## Background
Utilities and switchgear builders join 24 kV underground cables to ring main units and transformers, in compartments that can flood and where people work beside live neighbours. They need a T-type separable connector that joins one cable core to one bushing. It is fitted and removed only with the circuit dead and earthed. It is a middle-priced product, made at 30,000 a year by a maker of moulded cable accessories.

## Goals
- Carry 630 A continuously with the cable conductor at 90 °C or less, and 35 kA for 1 s.
- Work at 13.9 kV to earth, 50 Hz; withstand 54 kV AC for 5 minutes and 125 kV impulse.
- Be safe to touch in service. The earthed outside measures at most 5,000 ohm from end to end.
- Survive flooding (IP67).
- Let the crew check with a high-impedance detector that the circuit is dead before any line conductor is bared.
- Allow other cable sizes later with little new tooling.

## Constraints
- Bushing, EN 50181 interface C: cone 46 mm at the tip, 56 mm at the foot, 90 mm long; shoulder 70 mm across, 11 mm long; contact 22 mm across, 1.5 mm proud of the tip, tapped M16 x 2, 29 mm deep.
- Cable: stranded aluminium, 240 mm², conductor up to 20.5 mm across, insulation 31 to 33 mm, 2 mm more over its screen.
- Earth bar: M10.
- Length along the bushing axis: 220 mm at most. From that axis to the cable end: 240 mm at most.
- Phases stand side by side at 120 mm.
- Mass: 2.5 kg at most, since the bushing carries it.
- Moulds use cores that draw straight; there are no collapsing cores.
- One fitter installs it with hand tools and a crimping press.

---

### What the voltage and the current ask
The phase voltage to earth is 24/√3 = 13.9 kV, and the impulse is nine times that. Air beside live metal would discharge, so every gap must either be filled or lie inside a live screen.

The cable conductor carries 630/240 = 2.6 A/mm², and 146 A/mm² at 35 kA. I keep the lug's neck and barrel below both, so that they are not the hot spot.

The bushing's tapped contact calls for a clamped joint. Its M16 hole needs a 17 mm hole in the lug, which leaves a contact ring of 17 to 22 mm, or 153 mm². That ring carries 4.1 A/mm², which the bushing's contact and thread fix.

### Three layers of rubber round the joint
A live inner screen surrounds the lug, and a live metal cup in the rear plug surrounds the nut, so the air round them carries no field. Solid insulation surrounds both, and an earthed conductive skin surrounds the insulation. The inner screen is 53 mm across in the crossbar and the outer skin's bore is 71 mm, which leaves 9 mm of insulation. The peak field on that plain run is 13.9/(26.5 × ln(35.5/26.5)) = 1.8 kV/mm.

| Choice | Taken | Alternative | Why it loses |
|---|---|---|---|
| Insulation | 9 mm | 5 mm | 3.0 kV/mm on the plain run, before the screen's ends add their share |
| | | 15 mm | Adds 1,546 mm² × 250 mm × 1.2 g/cm³ = 0.46 kg over the crossbar and upper leg, which leaves 0.1 kg below the limit, and holds more heat in |
| Rear closure | Plug with 56 mm of cone | Full 90 mm cone | Length grows from 197 to 231 mm; the limit is 220 |
| Clamp | Stud, M16 in front and M12 behind | M16 bolt | Its conical spring washer is 39 mm across and crowds a 46 mm plug tip; no thread is left to hold the plug |
| Cable entry | Separate adapter | Leg bored for each cable | Each size needs new tee tooling |
| Outer skin | Two mouldings | One | A 68 mm leg core would have to draw through a 42 mm end |

Splitting the skin also lets the inner screen in. Its ring is 53 mm across and 39 mm long, and it passes up the open 68 mm leg.

### Clamping the lug, then locking the nut
The stud enters the bushing by 26 of its 29 mm. An M12 nut at 40 N m gives 40/(0.2 × 0.012) = 16.7 kN. In the M12 thread that is 16,700/84.3 = 198 MPa before twist and some 260 with it; aged chromium copper yields at about 310. Less friction than the assumed 0.2 factor raises the pull, so it has to be measured on the tinned thread.

The contact ring sees 16,700/153 = 109 MPa. Soft copper will bed in under that, so a conical spring washer sits under the nut. It is pressed by 0.45 mm, and 0.02 mm of settling costs about 4% of the preload.

The lug is bimetal. An all-copper lug would corrode the aluminium strands, and an all-aluminium palm would creep under the nut. The copper neck is 346 mm² (1.8 A/mm²) and the aluminium barrel 441 mm² (1.4 A/mm²).

The leg's length adds up as 39 mm to the weld, 63 mm of barrel, a 4 mm gap and 106 mm of adapter: 212 mm. A deeper bore for more crimps would lengthen the leg by as much, and 30 mm more would break the 240 mm limit. I stop at 55 mm.

### One brass head to turn the plug and test the line
The epoxy plug screws onto the stud's free end until its threaded insert stops on the nut and locks it. A second brass insert, 10 mm behind the first, has a 24 mm hexagon to drive the plug. It also picks up a voltage through the epoxy. The conductive rear cap earths it in service. With the cap off, a detector reads it before plug or nut is touched. This saves a separate test point in the 9 mm wall.

### Rubber that seals by being the wrong size
- The front socket is 1.5 mm smaller than the bushing's cone, and the cuff 1.5 mm smaller than its shoulder.
- The plug has the same taper and the same squeeze.
- The adapter's 29 mm bore stretches over 31 to 33 mm insulation. Its 43 mm outside goes into a 42 mm leg.
- Two lips of 75 mm in the cap grip the 76 mm crossbar.

The surface paths between live and earthed screens are about 83 mm at the bushing (76 along the cone, 7 across its foot), 58 mm at the plug and 51 mm at the adapter. A conductive stress cone in the adapter takes over from the cable's cut screen and leaves the insulation on a 30 mm radius.

### What each process asks of the shape

| Piece | Material | Process | What it asks |
|---|---|---|---|
| Outer, tail and inner screens | Conductive EPDM | Rubber injection | Bores open toward straight cores; rounded ends |
| Insulation | Insulating EPDM | Injected between the cured screens | A 7 mm throat in the top button; polished cores, so no seam in a socket |
| Rear cap | Conductive EPDM | Pressed | A catch that can stretch off its core |
| Stress cone | Conductive liquid silicone | Injection | Partings at collar and step, off the flare |
| Adapter sleeve | Insulating liquid silicone | Injected onto the stress cone | A core pin for each cable size |
| Lug palm | Copper ETP | Forged, machined, tinned | 3° draft, 1 mm of stock on the faces |
| Lug barrel | Aluminium 1350 | Friction welded as a solid slug, then turned, drilled and tinned | Length to burn off |
| Stud | Copper CuCr1Zr | Turned, flats milled, tinned | 13 mm flats |
| Insulating plug | Silica-filled epoxy | Pressure gelation round both inserts | Draft; threads in metal |
| Threaded insert, drive head | Brass C360 | Turned from round and hexagon bar | Round ends; knurls for the resin |

Whether 30,000 a year repays the moulds and forging dies is still to be worked out.

Bought parts are the M12 washer, spring washer and nut, the M5 earth screw set, the ring terminals, the 2.5 mm² lead and its tie.

### From press to cable trench
1. Set the inner screen in the outer, plug the tail's 6 mm spigot into the bead, and inject the insulation.
2. Cast the plug, mould the adapter and finish the lug. Screw the lead to the tail's tab and tie it.
3. On site, push the adapter onto the stripped cable and crimp the lug with its palm set off toward the bushing. Push both up the leg until the adapter's collar seats.
4. Screw in the stud and push the tee onto the bushing. Fit washers and nut.
5. Screw in the plug at 35 N m, press on the cap and connect the lead to the earth bar.

### Verdicts and weak spots

| Target | Verdict |
|---|---|
| 630 A, 90 °C | Missed by the cable, which carries some 400 A when buried; tee to be tested, loss estimated at 8 W |
| 35 kA, 1 s | Missed by the cable: 94 A/mm² (90 to 250 °C) × 240 mm² = 22.6 kA; tee to be tested; neck 101 and barrel 79 A/mm², against 146 in the cable, but 229 in the short contact ring |
| 13.9 kV, 54 kV, 125 kV | To be tested |
| Safe to touch, 5,000 ohm | To be tested once the gate's bare disc is covered; 1 ohm m × 0.32 m / 440 mm² (its thinnest section) = 730 ohm for the skin, without its joints |
| IP67 | To be tested |
| Dead check | To be tested: the stick's hook and pull in the cap's 11 mm eye, 17 mm from the next cap, and the signal |
| Other cables | Met with new cores for the adapter's two mouldings and a new barrel bore, within the room in the leg |
| Bushing, cable, M10 earth | Met: 10 mm cuff on the 11 mm shoulder, 21.5 mm barrel bore for the 20.5 mm conductor, M10 ring on the lead |
| 220 mm length | Met, 197 mm |
| 240 mm to cable end | Met, 212 mm |
| 120 mm phases | Met; the pulling eye reaches 62 mm and the next cap 41, leaving 17 |
| 2.5 kg | Met, 1.95 kg |
| Straight cores | Met; the rubber stretches off where it must |
| One fitter, hand tools | Tools met; the force to push the tee on is to be tested |
| Middle price | Not costed; parts, labour and tooling must be priced before release |

The buyer must choose a larger cable: at least 400 mm² for the short circuit (35,000/94 = 372), while the size for 630 A has to be worked out, with a lug, adapter and leg to suit. The model that follows has none of the changes named here and below; the cable, the gate's cover, the palm's mark, the pricing and every test still to be done, the puncture test included, hold up its release.

These weak spots stay open:
- The field peaks at the inner screen's lower end, at an estimated 3.0 kV/mm. The impulse test will judge it; if it fails, the end needs more than its 2.5 mm radius.
- The plug has a shortened cone, and it is not a standard interface, so other makers' rear accessories won't fit.
- The injection gate leaves a 13 mm disc of bare insulation on the button. Conductive rubber must be bonded over it, to earth it with the skin.
- With the cap off, the drive head floats and must not be touched until the line is proved dead. An insulated 24 kV stick must therefore pull the cap by its eye and carry the detector.
- The barrel's 55 mm bore limits the number of crimps. Heat cycling must prove them, or the bore must deepen.
- A lug crimped the wrong way round doesn't line up with its slot. The palm needs a mark for its bushing side.
- The skin and its lead drain leakage only. After a puncture, the upstream protection must clear the fault. Through the 5,000 ohm that the skin may have, it may start at 13,900/5,000 = 2.8 A, too little for an overcurrent relay, so a test must show that it grows until the relay trips; if not, the skin needs a metal braid and a heavier lead, at more cost.

design.py (build123d, millimetres) builds the pieces and their assembly, and ends with product, the parts list, where each made piece names the folder of its shop programs. Its other words: bodies: what moves as one, the first standing still; joins: how the copies of a body hold; joints: a tree, each at 0 in the pose drawn; after: joints that move first; holds_by: the pair that keeps a setting, or hand, or load; flexible: thin and springy; stops: copies that meet at the end of a range; order: each copy with the way it comes from, and how far; show: about six seconds of the product at work; stands: false if it is held, hung or bolted down; mounted: what a wall, door or bench holds; comes_out: pulls right out; along: threaded on before the wire is fixed; hosted: borne by the machine named in part_of; bends: pressed aside as the other moves; part_of: the larger machine; in_place: wound, tied or threaded where it sits; yearly: how many are made in a year; spec: the ratings, loads, sizes and flows of such a product; tools: tool points with their payload; harnesses: wires and cables with their ends, holds and runs, cut to length.

FILE: design.py
"""Screened, bolted T connector: 24 kV, 630 A, for an interface C bushing and a 240 mm2 cable."""
from functools import cache
from math import cos, radians, sin, tan

from build123d import *


# The bushing: EN 50181 interface C. The free rubber is smaller across by GRIP.
CONE_TIP_D, CONE_FOOT_D, CONE_L = 46, 56, 90
SHOULDER_D, CONTACT_PROUD = 70, 1.5
GRIP = 1.5
TAPER = (CONE_FOOT_D - CONE_TIP_D) / 2 / CONE_L

POINT = 0.36  # height of a 140 degree drill's point over its radius

# Bimetal lug for M16 and 240 mm2, its palm set off toward the bushing
PALM_D, PALM_T, PALM_HOLE = 36, 14, 17
FORGE_DRAFT, FORGE_R, FORGE_STOCK = 3, 3, 1
CONTACT_X = -10
SEAT_X = CONTACT_X + PALM_T  # the face under the washer
SHANK_W, SHANK_RELIEF = 27, 0.5
STUB_D, STUB_TOP, STUB_FULL, WELD_Z = 28, -24, -34, -39
BARREL_D, BARREL_BORE, BARREL_L, BARREL_DEPTH, BARREL_NECK = 32, 21.5, 63, 55, 4

# The tee. Its origin is where the axes cross; the bushing is at -x and the cable at -z.
AXIS_Z = 212
TIP_X, PLUG_TIP_X = CONTACT_X - CONTACT_PROUD, SEAT_X + CONTACT_PROUD
FOOT_X = TIP_X - CONE_L
CUFF_DEPTH = 10  # the bushing's shoulder is 11 long at least
MOUTH_X = FOOT_X - CUFF_DEPTH
CUFF_D, CUFF_L, WAIST_D, BAR_D = 75.5, 23, 73.5, 76
SWELL_X, SWELL_L = -50, 6
REAR_X, REAR_SEAT_X = 66, 62.5
LEG_D, BLEND_R, MOUTH_R = 73, 4, 2.5
SEAM_W, SEAM_H = 0.5, 0.2
BEAD_D, BEAD_Z, BEAD_H = 76, -112, 9
BEAD_END = BEAD_Z - BEAD_H
TAIL_TOP_D, TAIL_END_D = 72, 52
LAP_Z = BEAD_END + 6  # the tail's spigot inside the bead
BUTTON_D, BUTTON_NECK_D, BUTTON_TOP, BUTTON_T = 23, 19, 45.5, 5
GATE_D, GATE_THROAT = 13, 7  # the insulation is injected through the button
EYE_X, EYE_Z, EYE_D = -45, -152, 5.3
TAB_T, TAB_R, TAB_RISE, TAB_DROP = 9, 6.5, 50, 12

# The layers inside it
WALL = 2.5
CUFF_BORE, BAR_BORE, LEG_BORE = SHOULDER_D - GRIP, BAR_D - 2 * WALL, LEG_D - 2 * WALL
CABLE_BORE, FLARE_Z, COLLAR_BORE, COLLAR_L = 42, -188, 46, 8
SCREEN_BAR_D, SCREEN_FRONT_X, SCREEN_REAR_X, SCREEN_LEG_D, SCREEN_END_Z = 53, -25, 14, 50, -124
NOSE_R, HEEL_R = 2.5, 1.2  # every end of the inner screen: its outside, and where it lifts off the sliding joint
SLOT_W, SLOT_PLAY, THROAT_Z, FUNNEL_Z = PALM_D - 1, 0.5, -23, -45
SLOT_FRONT_X, SLOT_REAR_X = CONTACT_X - SLOT_PLAY, SEAT_X + SLOT_PLAY

# Adapter for a cable of 31 to 33 mm over its insulation and 2 mm more over its screen
ADAPTER_D, ADAPTER_BORE, ADAPTER_L = CABLE_BORE + 1, 29, 106
COLLAR_D, STEP_BORE, STEP_L = COLLAR_BORE + 0.5, ADAPTER_BORE + 2.5, 12
STRESS_L, STRESS_KNEE, STRESS_R = 37, 23, 30

# Clamp: M16 x 2 in the bushing's contact, which is tapped 29 deep; M12 x 1.75 for the nut (40 N m) and the plug
THREAD_D, PITCH, REAR_D, REAR_PITCH = 16, 2, 12, 1.75
STUD_IN, STUD_END_X = 26, 36
STUD_L = STUD_IN - CONTACT_X + STUD_END_X
FRONT_THREAD_L, REAR_THREAD_L = STUD_IN + PITCH / 2, 30  # as on a DIN 939 stud, the front thread's run-out seats and locks it
STUD_STEP, STUD_CHAMFER, FLATS_AF, FLATS_Z = STUD_IN + 10, 1.5, 13, FRONT_THREAD_L + 1
WASHER_BORE, WASHER_D, WASHER_T, NUT_AF, NUT_H = 13, 30, 2.5, 18, 10.8
SPRING_D, SPRING_T, SPRING_H = 29, 3, 3.5  # 3.95 high when free; pressed to this it gives 17 kN
NUT_X = SEAT_X + WASHER_T + SPRING_H

# Insulating plug, drawn along z, which is the tee's x
FLANGE_D, FLANGE_X, BOSS_D, BOSS_X = BAR_BORE + 0.6, REAR_SEAT_X - 0.7, 30, 68.5
INSERT_D, INSERT_L, INSERT_CUP_L, INSERT_TAIL_D = 34, 41, 19, 25
POCKET_D, POCKET_X, TAP_L, DRILL_D, DRILL_L, SINK_D = 31.5, NUT_X + NUT_H, 20, 10.2, 23, 12.5
HEAD_X, HEAD_ROOT_D, HEAD_DOME_R = PLUG_TIP_X + INSERT_L + 10, 23, 6
HEX_X, HEAD_AF, HEAD_HEX_L, HEAD_TURNED_D, HEAD_CHAMFER = 74.5, 24, 7.5, 28, 2.5
PLUG_OFF = 360 * (STUD_END_X - POCKET_X) / REAR_PITCH  # degrees until it leaves the stud

# Rear cap
CAP_D, CAP_RIM_X, CAP_SKIRT_L = 82, 48, 20
HUB_D, CAP_POCKET_D, CATCH_D, OVERTRAVEL, CAP_BORE, SEAL_D = 31, 26, 23.5, 1.5, BAR_D + 1, BAR_D - 1
PULL_AT, PULL_W, PULL_T, PULL_HOLE = 52, 20, 3, 11  # the pulling eye on its far side
CAP_END_X = HEX_X + HEAD_HEX_L + OVERTRAVEL + 2
CAP_OFF = 30  # clear of the crossbar and the drive head

# Earth screw M5 and the hanked lead
SCREW_L, RING_T, SMALL_WASHER_T, SMALL_NUT_H, NYLON_H = 16, 0.8, 1, 4.7, 1.5
TAB_CLAMPED = TAB_T - 1.5  # the screw squeezes the rubber
TAB_RING, BAR_RING = (5, 10.5, 17), (10, 16, 21)  # screw, outside, length from the eye
CRIMP_D, CRIMP_L, RING_DROOP = 4.4, 4, 45
LEAD_PITCH, LOOP_R, TIE_D = 4, 10, 1.4
HANK_X, HANK_Y = -84, -33
# Loops from the top down: reach, degrees from +y toward +x, length of lead
LOOPS = [(35, 196, 105), (38, 14, 110), (36, 188, 106), (38, 7, 110), (37, 179, 108), (36, -2, 106), (46, 179, 120)]
HANK_H = (len(LOOPS) + 1) * LEAD_PITCH / 2


def profile(*corners):
    """A closed outline through corners (u, v), or (u, v, radius) where it is rounded."""
    with BuildSketch() as outline:
        Polygon(*[c[:2] for c in corners], align=None)
        for u, v, radius in (c for c in corners if len(c) == 3):
            fillet(outline.vertices().sort_by_distance((u, v, 0))[0], radius)
    return outline.sketch


def revolved(axis, *corners):
    """The profile, drawn in the XZ plane, turned about an axis."""
    with BuildPart() as body:
        with BuildSketch(Plane.XZ):
            add(profile(*corners))
        revolve(axis=axis)
    return body.part


def junction(body):
    """The edges along which a branch meets a round body."""
    return [e for e in body.edges() if e.geom_type not in (GeomType.LINE, GeomType.CIRCLE)]


def socket_r(depth):
    """Free radius of a socket, so far from the tip of its cone."""
    return (CONE_TIP_D - GRIP) / 2 + TAPER * depth


def earth_tab():
    with BuildPart() as tab:
        with BuildSketch(Plane.XZ):
            with BuildLine():
                nose = CenterArc((EYE_X, EYE_Z), TAB_R, 90 + TAB_RISE, 180 - TAB_RISE - TAB_DROP)
                upper = PolarLine(nose @ 0, 32, TAB_RISE)
                lower = PolarLine(nose @ 1, 22, -TAB_DROP)
                Line(upper @ 1, lower @ 1)
            make_face()
        extrude(amount=TAB_T / 2, both=True)
        fillet(tab.edges().filter_by(Plane.XZ), 0.8)
        with Locations(Plane.XZ), Locations((EYE_X, EYE_Z)):
            Hole(EYE_D / 2)
    return tab.part


@cache
def tee_skin():
    """The outside of the tee, down to the bead."""
    cuff_end, under = MOUTH_X + CUFF_L, BUTTON_TOP - BUTTON_T
    bar = [(MOUTH_X, CUFF_D / 2, 1), (cuff_end, CUFF_D / 2, 3), (cuff_end + 2.5, WAIST_D / 2, 3),
           (SWELL_X, WAIST_D / 2, 10), (SWELL_X + SWELL_L, BAR_D / 2, 10)]
    cap_lead = [(REAR_X - 3, BAR_D / 2, 3), (REAR_X, BAR_D / 2 - 1.2)]
    leg = [(0, 0), (LEG_D / 2, 0), (LEG_D / 2, BEAD_Z + 1, 1), (BEAD_D / 2, BEAD_Z - 0.5, 2), (BEAD_D / 2 - 0.7, BEAD_END, 0.6), (0, BEAD_END)]
    with BuildPart() as skin:
        add(revolved(Axis.X, (MOUTH_X, 0), *bar, *cap_lead, (REAR_X, 0)))
        add(revolved(Axis.Z, *leg))
        fillet(junction(skin), BLEND_R)
        add(revolved(Axis.Z, (0, 0), (BUTTON_NECK_D / 2, 0), (BUTTON_NECK_D / 2, under), (BUTTON_D / 2, under, 1.8),
                     (BUTTON_D / 2, BUTTON_TOP, 2.8), (0, BUTTON_TOP)))
        fillet([e for e in junction(skin) if e.center().Z > 0], 1)
        with BuildSketch(Plane.XZ):  # the mould's seam, down the leg and along the top of the crossbar
            add(profile(*leg).moved(Pos(SEAM_H, SEAM_H)))
            mirror(about=Plane.YZ)
            add(profile((MOUTH_X, 0), *bar, (CAP_RIM_X, BAR_D / 2), (CAP_RIM_X, 0)).moved(Pos(SEAM_H, SEAM_H)))
        extrude(amount=SEAM_W / 2, both=True)
    return skin.part


@cache
def tail_skin():
    """The outside of the tail, with its spigot and the earth tab."""
    with BuildPart() as skin:
        add(revolved(Axis.Z, (0, LAP_Z), (TAIL_TOP_D / 2, LAP_Z), (TAIL_TOP_D / 2, BEAD_END), (TAIL_END_D / 2, -AXIS_Z, 1), (0, -AXIS_Z)))
        add(earth_tab())
        fillet(junction(skin), 1.5)
    return skin.part


def bar_room():
    """The inside of the outer screen's crossbar, with a lead-in for the bushing's shoulder."""
    return revolved(Axis.X, (MOUTH_X, 0), (MOUTH_X, CUFF_BORE / 2 + 1), (MOUTH_X + 1.7, CUFF_BORE / 2), (SWELL_X, CUFF_BORE / 2),
                    (SWELL_X + SWELL_L, BAR_BORE / 2), (REAR_X, BAR_BORE / 2), (REAR_X, 0))


@cache
def tee_room():
    """The inside of the earthed screens. It flares away from the cable and is rounded at the gate, to ease the field."""
    with BuildPart() as room:
        add(bar_room())
        add(revolved(Axis.Z, (0, 0), (LEG_BORE / 2, 0), (LEG_BORE / 2, BEAD_END - 1, 40), (CABLE_BORE / 2 + 1.5, FLARE_Z), (0, FLARE_Z)))
        fillet(junction(room), BLEND_R + WALL)
        add(revolved(Axis.Z, (0, 0), (GATE_THROAT / 2, 0), (GATE_THROAT / 2, BAR_D / 2, 2), (GATE_D / 2, BUTTON_TOP), (0, BUTTON_TOP)))
        fillet([e for e in junction(room) if e.center().Z > 0], 1.5)
    return room.part


def funnel(wall=0):
    """The taper, seen from the side, that turns the palm square and leads it into its slot."""
    reach = CABLE_BORE / 2 + 6
    with BuildPart() as taper:
        with BuildSketch(Plane.XZ):
            add(profile((SLOT_FRONT_X, 0), (SLOT_FRONT_X, THROAT_Z, 8), (-reach, FUNNEL_Z), (-reach, -AXIS_Z),
                        (reach, -AXIS_Z), (reach, FUNNEL_Z), (SLOT_REAR_X, THROAT_Z, 8), (SLOT_REAR_X, 0)))
            if wall:
                offset(amount=wall)
        extrude(amount=reach, both=True)
    return taper.part


@cache
def screen_skin():
    """The outside of the inner screen: a ring and a tube. Their ends are beads that curl away from the sliding joints."""
    ring, tube, dip = SCREEN_BAR_D / 2, SCREEN_LEG_D / 2, 0.3
    front, rear, bore = socket_r(TIP_X - SCREEN_FRONT_X) - dip, socket_r(SCREEN_REAR_X - PLUG_TIP_X) - dip, CABLE_BORE / 2 - dip
    with BuildPart() as skin:
        add(revolved(Axis.Z, (0, 0), (tube, 0), (tube, SCREEN_END_Z, NOSE_R), (bore, SCREEN_END_Z, HEEL_R),
                     (bore, SCREEN_END_Z + 3), (0, SCREEN_END_Z + 3)))
        add(funnel(WALL), mode=Mode.INTERSECT)
        fillet([e for e in skin.edges() if FUNNEL_Z - 5 < e.center().Z < -1 and abs(e.center().Y) > 1], 5)
        add(revolved(Axis.X, (SCREEN_FRONT_X + 3, 0), (SCREEN_FRONT_X + 3, front), (SCREEN_FRONT_X, front, HEEL_R), (SCREEN_FRONT_X, ring, NOSE_R),
                     (SCREEN_REAR_X, ring, NOSE_R), (SCREEN_REAR_X, rear, HEEL_R), (SCREEN_REAR_X - 3, rear), (SCREEN_REAR_X - 3, 0)))
    return skin.part


@cache
def front_socket():
    """The room for the bushing."""
    return revolved(Axis.X, (SLOT_FRONT_X, 0), (SLOT_FRONT_X, socket_r(TIP_X - SLOT_FRONT_X)), (FOOT_X, socket_r(CONE_L), MOUTH_R),
                    (FOOT_X, BAR_D / 2), (MOUTH_X, BAR_D / 2), (MOUTH_X, 0))


@cache
def rear_socket():
    """The room for the plug: the tip and the taper of interface C, as long as the short end of the crossbar allows."""
    return revolved(Axis.X, (SLOT_REAR_X, 0), (SLOT_REAR_X, socket_r(SLOT_REAR_X - PLUG_TIP_X)),
                    (REAR_SEAT_X, socket_r(REAR_SEAT_X - PLUG_TIP_X), MOUTH_R), (REAR_SEAT_X, BAR_D / 2), (REAR_X, BAR_D / 2), (REAR_X, 0))


@cache
def lug_room():
    """The seat for the adapter's collar, the cable bore, the funnel, and the slot whose end sets the palm's hole on the axis."""
    bore, collar = CABLE_BORE / 2, COLLAR_BORE / 2
    with BuildPart() as room:
        add(revolved(Axis.Z, (0, THROAT_Z + 8), (SLOT_W / 2 - 1.5, THROAT_Z + 8), (bore, THROAT_Z - 9, 10), (bore, COLLAR_L - AXIS_Z, 0.5),
                     (collar, COLLAR_L - AXIS_Z), (collar, -AXIS_Z), (0, -AXIS_Z)))
        add(funnel(), mode=Mode.INTERSECT)
        with BuildSketch(Plane.YZ.offset(SLOT_FRONT_X)), Locations((0, PALM_D / 2 + FUNNEL_Z)):
            SlotOverall(-2 * FUNNEL_Z, SLOT_W, rotation=90)
        extrude(amount=SLOT_REAR_X - SLOT_FRONT_X)
    return room.part


def make_outer_screen():
    with BuildPart() as screen:
        add(tee_skin())
        add([tee_room(), tail_skin()], mode=Mode.SUBTRACT)
    return screen.part


def make_tail_screen():
    """The earthed screen below the bead, moulded apart so that both leg cores draw freely."""
    with BuildPart() as screen:
        add(tail_skin())
        add([tee_room(), lug_room()], mode=Mode.SUBTRACT)
    return screen.part


def make_inner_screen():
    with BuildPart() as screen:
        add(screen_skin())
        add([front_socket(), rear_socket(), lug_room()], mode=Mode.SUBTRACT)
    return screen.part


def make_insulation():
    with BuildPart() as insulation:
        add(tee_room())
        add([screen_skin(), front_socket(), rear_socket(), lug_room()], mode=Mode.SUBTRACT)
    return insulation.part


def stress_profile():
    """Half section of the stress cone, from its foot over the collar and the nose, and down the flare to the step."""
    bore, out, collar = ADAPTER_BORE / 2, ADAPTER_D / 2, COLLAR_D / 2
    return profile((STEP_BORE / 2, 0, 1.5), (collar, 0, 1), (collar, COLLAR_L, 0.8), (out, COLLAR_L), (out, STRESS_L, 1),
                   (out - 2.5, STRESS_L, 1.7), (bore, STRESS_KNEE, STRESS_R), (bore, STEP_L, 0.5), (STEP_BORE / 2, STEP_L))


def make_stress_cone():
    """Conductive end of the adapter. Its foot bears on the cable's sheath and its step on the screen's cut edge, so the tee
    can't drag it down; the tee seats on its collar. Past the step it leaves the cable's insulation on a tangent."""
    with BuildPart() as cone:
        with BuildSketch(Plane.XZ):
            add(stress_profile())
        revolve(axis=Axis.Z)
    return cone.part


def make_adapter_sleeve():
    bore, out = ADAPTER_BORE / 2, ADAPTER_D / 2
    with BuildPart() as sleeve:
        with BuildSketch(Plane.XZ):
            add(profile((bore, STEP_L + 1), (out, STEP_L + 1), (out, ADAPTER_L - 3, 3), (out - 1.5, ADAPTER_L, 1), (bore, ADAPTER_L, 1)))
            add(stress_profile(), mode=Mode.SUBTRACT)
        revolve(axis=Axis.Z)
    return sleeve.part


def palm_forging():
    """The copper half of the lug, with stock on its contact faces and on its weld face."""
    rim = [(x, PALM_D / 2 - abs(x) * tan(radians(FORGE_DRAFT)), FORGE_R) for x in (CONTACT_X - FORGE_STOCK, SEAT_X + FORGE_STOCK)]
    stub_end = WELD_Z - 2 * FORGE_STOCK
    with BuildPart() as palm:
        add(revolved(Axis.X, (rim[0][0], 0), rim[0], (0, PALM_D / 2), rim[1], (rim[1][0], 0)))
        with BuildSketch(Plane.YZ) as shank:
            Rectangle(SHANK_W, -STUB_FULL + 1, align=(Align.CENTER, Align.MAX))
        for height, way in ((SEAT_X, 1), (-CONTACT_X, -1)):
            extrude(shank.sketch, way * (height - SHANK_RELIEF), taper=FORGE_DRAFT)
        add(revolved(Axis.Z, (0, STUB_TOP), (SEAT_X - 1, STUB_TOP), (STUB_D / 2, STUB_FULL, 3), (STUB_D / 2, stub_end), (0, stub_end)))
    return palm.part


def make_lug_palm():
    with BuildPart() as palm:
        add(palm_forging())
        with BuildSketch(Plane.YZ.offset(CONTACT_X - FORGE_STOCK), Plane.YZ.offset(SEAT_X)):
            Circle(PALM_D / 2)
        extrude(amount=FORGE_STOCK, mode=Mode.SUBTRACT)
        split(bisect_by=Plane.XY.offset(WELD_Z))
        with Locations(Plane.YZ):
            Hole(PALM_HOLE / 2)
    return palm.part


def make_lug_barrel():
    """Its weld face is at z = 0."""
    out, bore = BARREL_D / 2, BARREL_BORE / 2
    floor = BARREL_DEPTH - BARREL_L
    return revolved(Axis.Z, (0, 0), (STUB_D / 2, 0), (STUB_D / 2, -BARREL_NECK), (out, -2 * BARREL_NECK), (out, 1 - BARREL_L), (out - 1, -BARREL_L),
                    (bore + 1, -BARREL_L), (bore, 1 - BARREL_L), (bore, floor), (0, floor + POINT * bore))


def make_stud():
    """M16 at z = 0, the end in the bushing. Its shank centres the palm and has flats for a spanner; M12 behind it."""
    front, rear = THREAD_D / 2, REAR_D / 2
    with BuildPart() as stud:
        add(revolved(Axis.Z, (0, 0), (front - STUD_CHAMFER, 0), (front, STUD_CHAMFER), (front, STUD_STEP), (rear, STUD_STEP + front - rear, 1),
                     (rear, STUD_L - STUD_CHAMFER), (rear - STUD_CHAMFER, STUD_L), (0, STUD_L)))
        with BuildSketch(Plane.XY.offset(FLATS_Z)):
            Rectangle(2 * THREAD_D, 2 * THREAD_D)
            Rectangle(2 * THREAD_D, FLATS_AF, mode=Mode.SUBTRACT)
        extrude(amount=STUD_L - FLATS_Z, mode=Mode.SUBTRACT)
    return stud.part


def insert_outline():
    """From the round end of the threaded insert to its rim: a bulb and a waist that anchor it, and the knurled cup."""
    cup, tail = INSERT_D / 2, INSERT_TAIL_D / 2
    step, end = PLUG_TIP_X + INSERT_CUP_L, PLUG_TIP_X + INSERT_L
    return [(0, end), (tail, end, 7), (tail, end - 9, 5), (tail - 1, step + 5, 3), (cup, step, 4), (cup, PLUG_TIP_X)]


def insert_skin():
    return revolved(Axis.Z, *insert_outline(), (0, PLUG_TIP_X))


def make_threaded_insert():
    """Tapped M12. It seats on the nut and locks it; its cup screens the nut and stays clear of the palm."""
    with BuildPart() as insert:
        add(insert_skin())
        with Locations(Plane.XY.offset(PLUG_TIP_X).rotated((180, 0, 0))):
            Hole(POCKET_D / 2, POCKET_X - PLUG_TIP_X)
        with Locations(Plane.XY.offset(POCKET_X).rotated((180, 0, 0))):
            CounterSinkHole(REAR_D / 2, SINK_D / 2, TAP_L, 90)
            Hole(DRILL_D / 2, DRILL_L)
    return insert.part


def make_drive_head():
    """Hexagon for a 24 mm socket. Its round root is the test electrode: domed toward the live insert, and knurled behind the dome."""
    root, corner, top = HEAD_ROOT_D / 2, HEAD_TURNED_D / 2, HEX_X + HEAD_HEX_L
    with BuildPart() as head:
        with BuildSketch(Plane.XY.offset(HEAD_X)):
            RegularPolygon(HEAD_AF / 2, 6, major_radius=False)
        extrude(amount=top - HEAD_X)
        add(revolved(Axis.Z, (0, HEAD_X), (root, HEAD_X, HEAD_DOME_R), (root, HEX_X), (corner, HEX_X),
                     (corner, top - HEAD_CHAMFER), (corner - HEAD_CHAMFER, top), (0, top)), mode=Mode.INTERSECT)
    return head.part


def make_insulating_plug():
    """Its cone has the tip and the taper of interface C; its flange squeezes the end of the insulation."""
    foot = CONE_TIP_D / 2 + TAPER * (FLANGE_X - PLUG_TIP_X)
    with BuildPart() as plug:
        add(revolved(Axis.Z, (0, PLUG_TIP_X), (CONE_TIP_D / 2, PLUG_TIP_X, 2), (foot, FLANGE_X, 2), (FLANGE_D / 2, FLANGE_X, 0.8),
                     (FLANGE_D / 2 - 0.2, REAR_X - 0.5, 1), (BOSS_D / 2, BOSS_X, 5), (0, BOSS_X)))
        add([insert_skin(), make_drive_head()], mode=Mode.SUBTRACT)
    return plug.part


def make_rear_cap():
    """Two lips in its skirt seal on the crossbar; the eye lifts them to let air out or to peel it off. Its hub grips the corners
    of the drive head, which earths it, and catches behind them with a lip that slopes both ways. Drawn along z, like the plug."""
    out, bore, pocket, catch = CAP_D / 2, CAP_BORE / 2, CAP_POCKET_D / 2, CATCH_D / 2
    face, crest, floor = BOSS_X + OVERTRAVEL, HEX_X - (pocket - catch), HEX_X + HEAD_HEX_L + OVERTRAVEL
    lips = [corner for x in (CAP_RIM_X + 4, CAP_RIM_X + 10) for corner in ((bore, x - 2.5), (SEAL_D / 2, x - 0.5), (SEAL_D / 2, x + 0.5), (bore, x + 2.5))]
    with BuildPart() as cap:
        with BuildSketch(Plane.XY.offset(CAP_RIM_X)):
            SlotCenterPoint((0, PULL_AT / 2), (0, PULL_AT), PULL_W)
            Circle(bore + 1, mode=Mode.SUBTRACT)
            with Locations((0, PULL_AT)):
                Circle(PULL_HOLE / 2, mode=Mode.SUBTRACT)
        extrude(amount=PULL_T)
        add(revolved(Axis.Z, (0, CAP_END_X), (HUB_D / 2, CAP_END_X, 3), (HUB_D / 2 + 0.5, face + 3, 2), (out, CAP_RIM_X + CAP_SKIRT_L, 2),
                     (out, CAP_RIM_X, 0.8), (bore, CAP_RIM_X), *lips, (bore, REAR_X, 1), (BAR_BORE / 2, REAR_X), (pocket + 1.5, face, 2),
                     (catch, crest, 1), (pocket, HEX_X), (pocket, floor, 0.8), (0, floor)))
    return cap.part


def make_spring_washer():
    """DIN 6796 M12, as the nut presses it."""
    bore, out, cone = WASHER_BORE / 2, SPRING_D / 2, SPRING_H - SPRING_T
    return revolved(Axis.Z, (bore, cone), (out - 1, 0), (out, 0), (out, SPRING_T), (bore + 1, SPRING_H), (bore, SPRING_H))


def make_washer(bore, outside, thickness):
    with BuildPart() as washer:
        with BuildSketch():
            Circle(outside / 2)
            Circle(bore / 2, mode=Mode.SUBTRACT)
        extrude(amount=thickness)
    return washer.part


def make_nut(thread, flats, height):
    with BuildPart() as nut:
        with BuildSketch():
            RegularPolygon(flats / 2, 6, major_radius=False)
        extrude(amount=height)
        edge = 0.06 * flats
        add(revolved(Axis.Z, (thread / 2, 0), (flats / 2, 0), (0.6 * flats, edge), (0.6 * flats, height - edge), (flats / 2, height), (thread / 2, height)),
            mode=Mode.INTERSECT)
    return nut.part


def make_earth_nut():
    """ISO 7040 M5, with its nylon collar."""
    top = SMALL_NUT_H + NYLON_H
    with BuildPart() as nut:
        add(make_nut(5, 8, SMALL_NUT_H))
        add(revolved(Axis.Z, (2.5, SMALL_NUT_H), (3.75, SMALL_NUT_H), (3.2, top), (2.5, top)))
    return nut.part


def make_earth_screw():
    """ISO 7045 M5."""
    with BuildPart() as screw:
        add(revolved(Axis.Z, (0, -SCREW_L), (2.5, -SCREW_L), (2.5, 0), (4.75, 0), (4.75, 3.7, 2.5), (0, 3.7)))
        with BuildSketch(Plane.XY.offset(3.7)):
            Rectangle(4.8, 1.1)
            Rectangle(1.1, 4.8)
        extrude(amount=-2, mode=Mode.SUBTRACT)
    return screw.part


def make_ring_terminal(screw, outside, length):
    """Bare and tinned, with one crimp on the strands and one on the insulation; the lead leaves along +x."""
    neck = length - 2 * CRIMP_L
    with BuildPart() as ring:
        with BuildSketch():
            Circle(outside / 2)
            Polygon((outside / 4, -0.42 * outside), (neck, -1), (length, -1), (length, 1), (neck, 1), (outside / 4, 0.42 * outside), align=None)
            Circle(0.53 * screw, mode=Mode.SUBTRACT)
        extrude(amount=RING_T)
        for start, width, run in ((neck, CRIMP_D - 0.8, CRIMP_L - 1), (length - CRIMP_L, CRIMP_D, CRIMP_L)):
            with BuildSketch(Plane.YZ.offset(start)), Locations((0, width / 2)):
                RectangleRounded(width, width, 0.4 * width)
            extrude(amount=run)
    return ring.part


def make_twist_tie():
    """Closed round the waist of the hank, its ends twisted on top; z = 0 is its underside."""
    x, low, high = LEAD_PITCH + TIE_D / 2, TIE_D / 2, HANK_H + 1.5 * TIE_D
    with BuildPart() as tie:
        with BuildLine(Plane.XZ) as band:
            FilletPolyline((-x, low), (x, low), (x, high), (-x, high), radius=2.5, close=True)
        with BuildSketch(Plane(band.wire() @ 0, z_dir=band.wire() % 0)):
            Circle(TIE_D / 2)
        sweep()
        with BuildSketch(Plane.XY.offset(high), mode=Mode.PRIVATE) as ends:
            SlotOverall(1.8 * TIE_D, 0.9 * TIE_D)
        add(Solid.extrude_linear_with_rotation(ends.sketch.face(), (0, 0, high), (0, 0, 4), 300))
    return tie.part


def strand(k):
    """Where the lead passes through its tie for the k-th time: two strands a layer, from the top down."""
    return Pos(HANK_X - (-1) ** k * LEAD_PITCH / 2, HANK_Y, TIE_D + HANK_H - (k // 2 + 0.5) * LEAD_PITCH)


def loop(k):
    """The lead's run from that pass round a loop: its hold, its length and its way."""
    reach, angle, length = LOOPS[k]
    place = Pos(HANK_X, HANK_Y, (strand(k).position.Z + strand(k + 1).position.Z) / 2) * Rot(0, 0, -angle)
    bight = [(LOOP_R * cos(radians(a)), reach + LOOP_R * sin(radians(a))) for a in range(0, 181, 30)]
    way = [(LOOP_R / 2, reach / 2), *bight, (-LOOP_R / 2, reach / 2)]
    return [f"tie{k}", length, *(list((place * Pos(u, v)).position) for u, v in way)]


def ring_end(on, ring, place):
    """A harness end in a ring terminal that lies at that place."""
    screw, _, length = ring
    return {"on": on, "drawn": on, "by": f"ring M{screw}", "at": list((place * Pos(length, 0, CRIMP_D / 2)).position), "out": list(place.x_axis.direction)}


ON_TAB = Pos(EYE_X, -TAB_CLAMPED / 2, AXIS_Z + EYE_Z) * Rot(90, 0, 180 + RING_DROOP)
UNDER_TIE = Pos(HANK_X + LEAD_PITCH - CRIMP_D / 2, HANK_Y + BAR_RING[2] - CRIMP_L + 1, TIE_D) * Rot(0, 0, -90)

if __name__ == "__main__":
    tee = Pos(0, 0, AXIS_Z)
    bar = tee * Rot(0, 90, 0)  # z along the crossbar
    eye = tee * Pos(EYE_X, 0, EYE_Z) * Rot(-90, 0, 0)  # z through the tab, to the back
    assembly = Compound(children=[
        tee * make_outer_screen(),  # Outer screen-1
        tee * make_tail_screen(),  # Tail screen-1
        tee * make_insulation(),  # Insulation-1
        tee * make_inner_screen(),  # Inner screen-1
        tee * make_lug_palm(),  # Lug palm-1
        tee * Pos(0, 0, WELD_Z) * make_lug_barrel(),  # Lug barrel-1
        Location() * make_adapter_sleeve(),  # Adapter sleeve-1
        Location() * make_stress_cone(),  # Stress cone-1
        bar * Pos(0, 0, STUD_END_X - STUD_L) * make_stud(),  # Stud-1
        bar * Pos(0, 0, SEAT_X) * make_washer(WASHER_BORE, WASHER_D, WASHER_T),  # Washer-1
        bar * Pos(0, 0, SEAT_X + WASHER_T) * make_spring_washer(),  # Spring washer-1
        bar * Pos(0, 0, NUT_X) * make_nut(REAR_D, NUT_AF, NUT_H),  # Nut-1
        bar * make_insulating_plug(),  # Insulating plug-1
        bar * make_threaded_insert(),  # Threaded insert-1
        bar * make_drive_head(),  # Drive head-1
        bar * make_rear_cap(),  # Rear cap-1
        eye * Pos(0, 0, -TAB_CLAMPED / 2 - RING_T) * Rot(180, 0, 0) * make_earth_screw(),  # Earth screw-1
        eye * Pos(0, 0, TAB_CLAMPED / 2) * make_washer(5.3, 10, SMALL_WASHER_T),  # Earth washer-1
        eye * Pos(0, 0, TAB_CLAMPED / 2 + SMALL_WASHER_T) * make_earth_nut(),  # Earth nut-1
        ON_TAB * make_ring_terminal(*TAB_RING),  # Ring terminal-1
        UNDER_TIE * make_ring_terminal(*BAR_RING),  # Earth bar terminal-1
        Pos(HANK_X, HANK_Y, 0) * make_twist_tie(),  # Twist tie-1
    ])

BLACK, GREY = "#2b2c2f rubber", "#555d68 rubber"
CONDUCTIVE = {"material": "rubber EPDM", "compound": "conductive: carbon-filled, peroxide-cured, 100 ohm cm at most", "finish": BLACK}
INSULATING = {"material": "rubber EPDM", "compound": "insulating: strained, free of carbon, peroxide-cured", "finish": GREY}
CONDUCTIVE_LSR = {"material": "silicone LSR", "compound": "conductive: carbon-filled, 100 ohm cm at most", "finish": BLACK}
INSULATING_LSR = {"material": "silicone LSR", "compound": "insulating: cable accessory grade, 50 Shore A", "finish": GREY}
M16, M12 = {"d": THREAD_D, "pitch": PITCH}, {"d": REAR_D, "pitch": REAR_PITCH}
product = {
    "name": "Screened T separable connector, 24 kV 630 A",
    "yearly": 30000,
    "part_of": "medium-voltage switchgear",
    "stands": False, "mounted": ["Stud-1"],  # in use the stud is screwed into the bushing, which carries the tee and backs the palm
    "pieces": {
        "Outer screen": {"folder": "outer_screen", **CONDUCTIVE},
        "Tail screen": {"folder": "tail_screen", **CONDUCTIVE},
        "Insulation": {"folder": "insulation", **INSULATING},
        "Inner screen": {"folder": "inner_screen", **CONDUCTIVE},
        "Adapter sleeve": {"folder": "adapter_sleeve", **INSULATING_LSR},
        "Stress cone": {"folder": "stress_cone", **CONDUCTIVE_LSR},
        "Rear cap": {"folder": "rear_cap", **CONDUCTIVE},
        "Lug palm": {"folder": "lug_palm", "material": "copper ETP", "finish": "tin"},
        "Lug barrel": {"folder": "lug_barrel", "material": "aluminium 1350", "finish": "tin"},
        "Stud": {"folder": "stud", "material": "copper CuCr1Zr", "finish": "tin", "hosted": True,
                 "threads": [{"male": True, **M16, "from": [0, 0, 0], "to": [0, 0, FRONT_THREAD_L]},
                             {"male": True, **M12, "from": [0, 0, STUD_L], "to": [0, 0, STUD_L - REAR_THREAD_L]}]},
        "Insulating plug": {"folder": "insulating_plug", "material": "cast epoxy", "finish": "#7a3b26 plastic"},
        "Threaded insert": {"folder": "threaded_insert", "material": "brass C360", "finish": "brass",
                            "threads": [{"male": False, **M12, "from": [0, 0, POCKET_X], "to": [0, 0, POCKET_X + TAP_L]}]},
        "Drive head": {"folder": "drive_head", "material": "brass C360", "finish": "brass"},
        "Washer": {"bought": "plain washer M12, 13 x 30 x 2.5", "material": "stainless steel 304", "finish": "stainless steel", "grams": 11},
        "Spring washer": {"bought": "conical spring washer DIN 6796 M12, 13 x 29 x 3, zinc flake", "material": "spring steel", "finish": "zinc steel", "grams": 12},
        "Nut": {"bought": "ISO4032 M12", "finish": "stainless steel"},
        "Earth screw": {"bought": "ISO7045 M5x16", "finish": "stainless steel"},
        "Earth washer": {"bought": "ISO7089 M5", "finish": "stainless steel"},
        "Earth nut": {"bought": "ISO7040 M5", "finish": "stainless steel"},
        "Ring terminal": {"bought": "bare ring terminal M5, 2.5 mm2", "material": "copper", "finish": "tin", "grams": 1.5},
        "Earth bar terminal": {"bought": "bare ring terminal M10, 2.5 mm2", "material": "copper", "finish": "tin", "grams": 2},
        "Twist tie": {"bought": "coated wire twist tie 1.4 x 100", "material": "PVC", "finish": "black plastic", "grams": 0.5, "flexible": True},
    },
    "bodies": {"tee": ["Outer screen-1"], "plug": ["Insulating plug-1", "Threaded insert-1", "Drive head-1"], "cap": ["Rear cap-1"]},
    "joins": [
        ["Insulation-1", "Outer screen-1", "overmould"], ["Insulation-1", "Inner screen-1", "overmould"],
        ["Insulation-1", "Tail screen-1", "overmould"],  # the injection presses its spigot into the bead, and the cure bonds the lap
        ["Adapter sleeve-1", "Stress cone-1", "overmould"],
        ["Insulating plug-1", "Threaded insert-1", "overmould"], ["Insulating plug-1", "Drive head-1", "overmould"],
        ["Lug palm-1", "Lug barrel-1", "weld"],  # a rotary friction weld, in which nothing melts
        ["Adapter sleeve-1", "Insulation-1", "press"],  # greased, and pushed into the undersize rubber
        ["Inner screen-1", "Lug palm-1", "clamp"],  # the slot is 1 mm narrower than the palm's rim: this contact keeps the screen live
        ["Twist tie-1", "Earth bar terminal-1", "tie"],  # it goes round the seven strands of the hank as well
    ],
    "joints": [
        {"name": "cap", "type": "slide", "on": "tee", "moves": "cap", "at": [REAR_X, 0, AXIS_Z], "axis": [1, 0, 0], "range": [0, CAP_OFF],
         "comes_out": True, "holds_by": ["Rear cap-1", "Outer screen-1"]},
        # The plug stops with its insert on the nut; its thread and the rubber's grip keep it there.
        {"name": "plug", "type": "screw", "on": "tee", "moves": "plug", "at": [STUD_END_X, 0, AXIS_Z], "axis": [1, 0, 0], "pitch": REAR_PITCH,
         "range": [0, PLUG_OFF], "after": {"cap": CAP_OFF}, "comes_out": True},
    ],
    "stops": [{"joint": "cap", "at": 0, "between": ["Rear cap-1", "Outer screen-1"]},
              {"joint": "plug", "at": 0, "between": ["Threaded insert-1", "Nut-1"]}],
    "bends": [["Rear cap-1", "Drive head-1"]],  # the cap's lip stretches over the hexagon
    "order": [
        {"put": ["Outer screen-1"]},
        {"put": ["Inner screen-1"], "from": [0, 0, -1], "travel": 160},  # it stands on the cores
        {"put": ["Tail screen-1"], "from": [0, 0, -1], "travel": 20},
        {"put": ["Insulation-1"], "in_place": "poured"},  # injected and cured in a mould, like the plug
        {"put": ["Ring terminal-1", "Earth bar terminal-1"], "from": [0, -1, 0], "travel": 15},  # they come crimped on the lead
        {"put": ["Earth screw-1"], "from": [0, -1, 0], "travel": 25},
        {"put": ["Earth washer-1"], "from": [0, 1, 0], "travel": 15},
        {"put": ["Earth nut-1"], "from": [0, 1, 0], "travel": 15},
        {"put": ["Twist tie-1"], "in_place": "tied"},
        # On site the adapter goes on the cable, the lug is crimped on, and both enter the leg together;
        # the stud is then in the bushing, and the tee is pushed over it. Cable and bushing are left out
        {"group": "lug", "steps": [{"put": ["Lug palm-1"]}, {"put": ["Lug barrel-1"], "from": [0, 0, -1], "travel": 20}]},
        {"put": ["@lug"], "from": [0, 0, -1], "travel": 390},
        {"group": "adapter", "steps": [{"put": ["Stress cone-1"]}, {"put": ["Adapter sleeve-1"], "from": [0, 0, 1], "travel": 25}]},
        {"put": ["@adapter"], "from": [0, 0, -1], "travel": 430},
        {"put": ["Stud-1"], "from": [-1, 0, 0], "travel": 160},
        {"put": ["Washer-1"], "from": [1, 0, 0], "travel": 60},
        {"put": ["Spring washer-1"], "from": [1, 0, 0], "travel": 60},
        {"put": ["Nut-1"], "from": [1, 0, 0], "travel": 60},
        {"group": "plug", "steps": [{"put": ["Threaded insert-1", "Drive head-1"]}, {"put": ["Insulating plug-1"], "in_place": "poured"}]},
        {"put": ["@plug"], "from": [1, 0, 0], "travel": 110},
        {"put": ["Rear cap-1"], "from": [1, 0, 0], "travel": 230},
    ],
    "harnesses": [{
        "name": "Earth lead", "after": "Earth nut-1",
        "ends": {"tab": ring_end("Ring terminal-1", TAB_RING, ON_TAB), "bar": ring_end("Earth bar terminal-1", BAR_RING, UNDER_TIE)},
        "holds": {f"tie{k}": {"by": "Twist tie-1", "at": list(strand(k).position), "along": [0, 1, 0], "after": "Twist tie-1"} for k in range(len(LOOPS))},
        "runs": [{"via": ["tab", 56, [-65, -9, 41], [-74, -14, 30], [-82, -22, 20],
                          *(stop for k in range(len(LOOPS)) for stop in loop(k)), "bar"], "dressed": True}],
        "wires": [["PE", "tab.1", "bar.1", "2.5 mm2 green-yellow", 0.1]]}],
    "show": [{"move": {"cap": CAP_OFF}, "seconds": 1}, {"move": {"plug": PLUG_OFF}, "seconds": 2},
             {"move": {"plug": 0}, "seconds": 2}, {"move": {"cap": 0}, "seconds": 1}],
    # The ratings and the IP number hold on the bushing, with the cable in. The nut that frees it is reached with cap and plug off.
    "spec": {"volts": 24000, "amps": 630, "hz": 50, "ka": 35, "bil_kv": 125, "watts_lost": 8, "ip": 67, "grams": 1950, "screen_ohms": 5000,
             "swap": {"pull": [1, 0, 0], "grip": "Outer screen-1", "release": "Nut-1", "live": False, "tools": True},
             "loads": [{"joint": "plug", "newton_metres": 35}],
             "mates": [["Inner screen-1", "elbow C", [FOOT_X, 0, AXIS_Z], [1, 0, 0]], ["Lug palm-1", "lug M16"], ["Stud-1", "stud M16"]]},
}
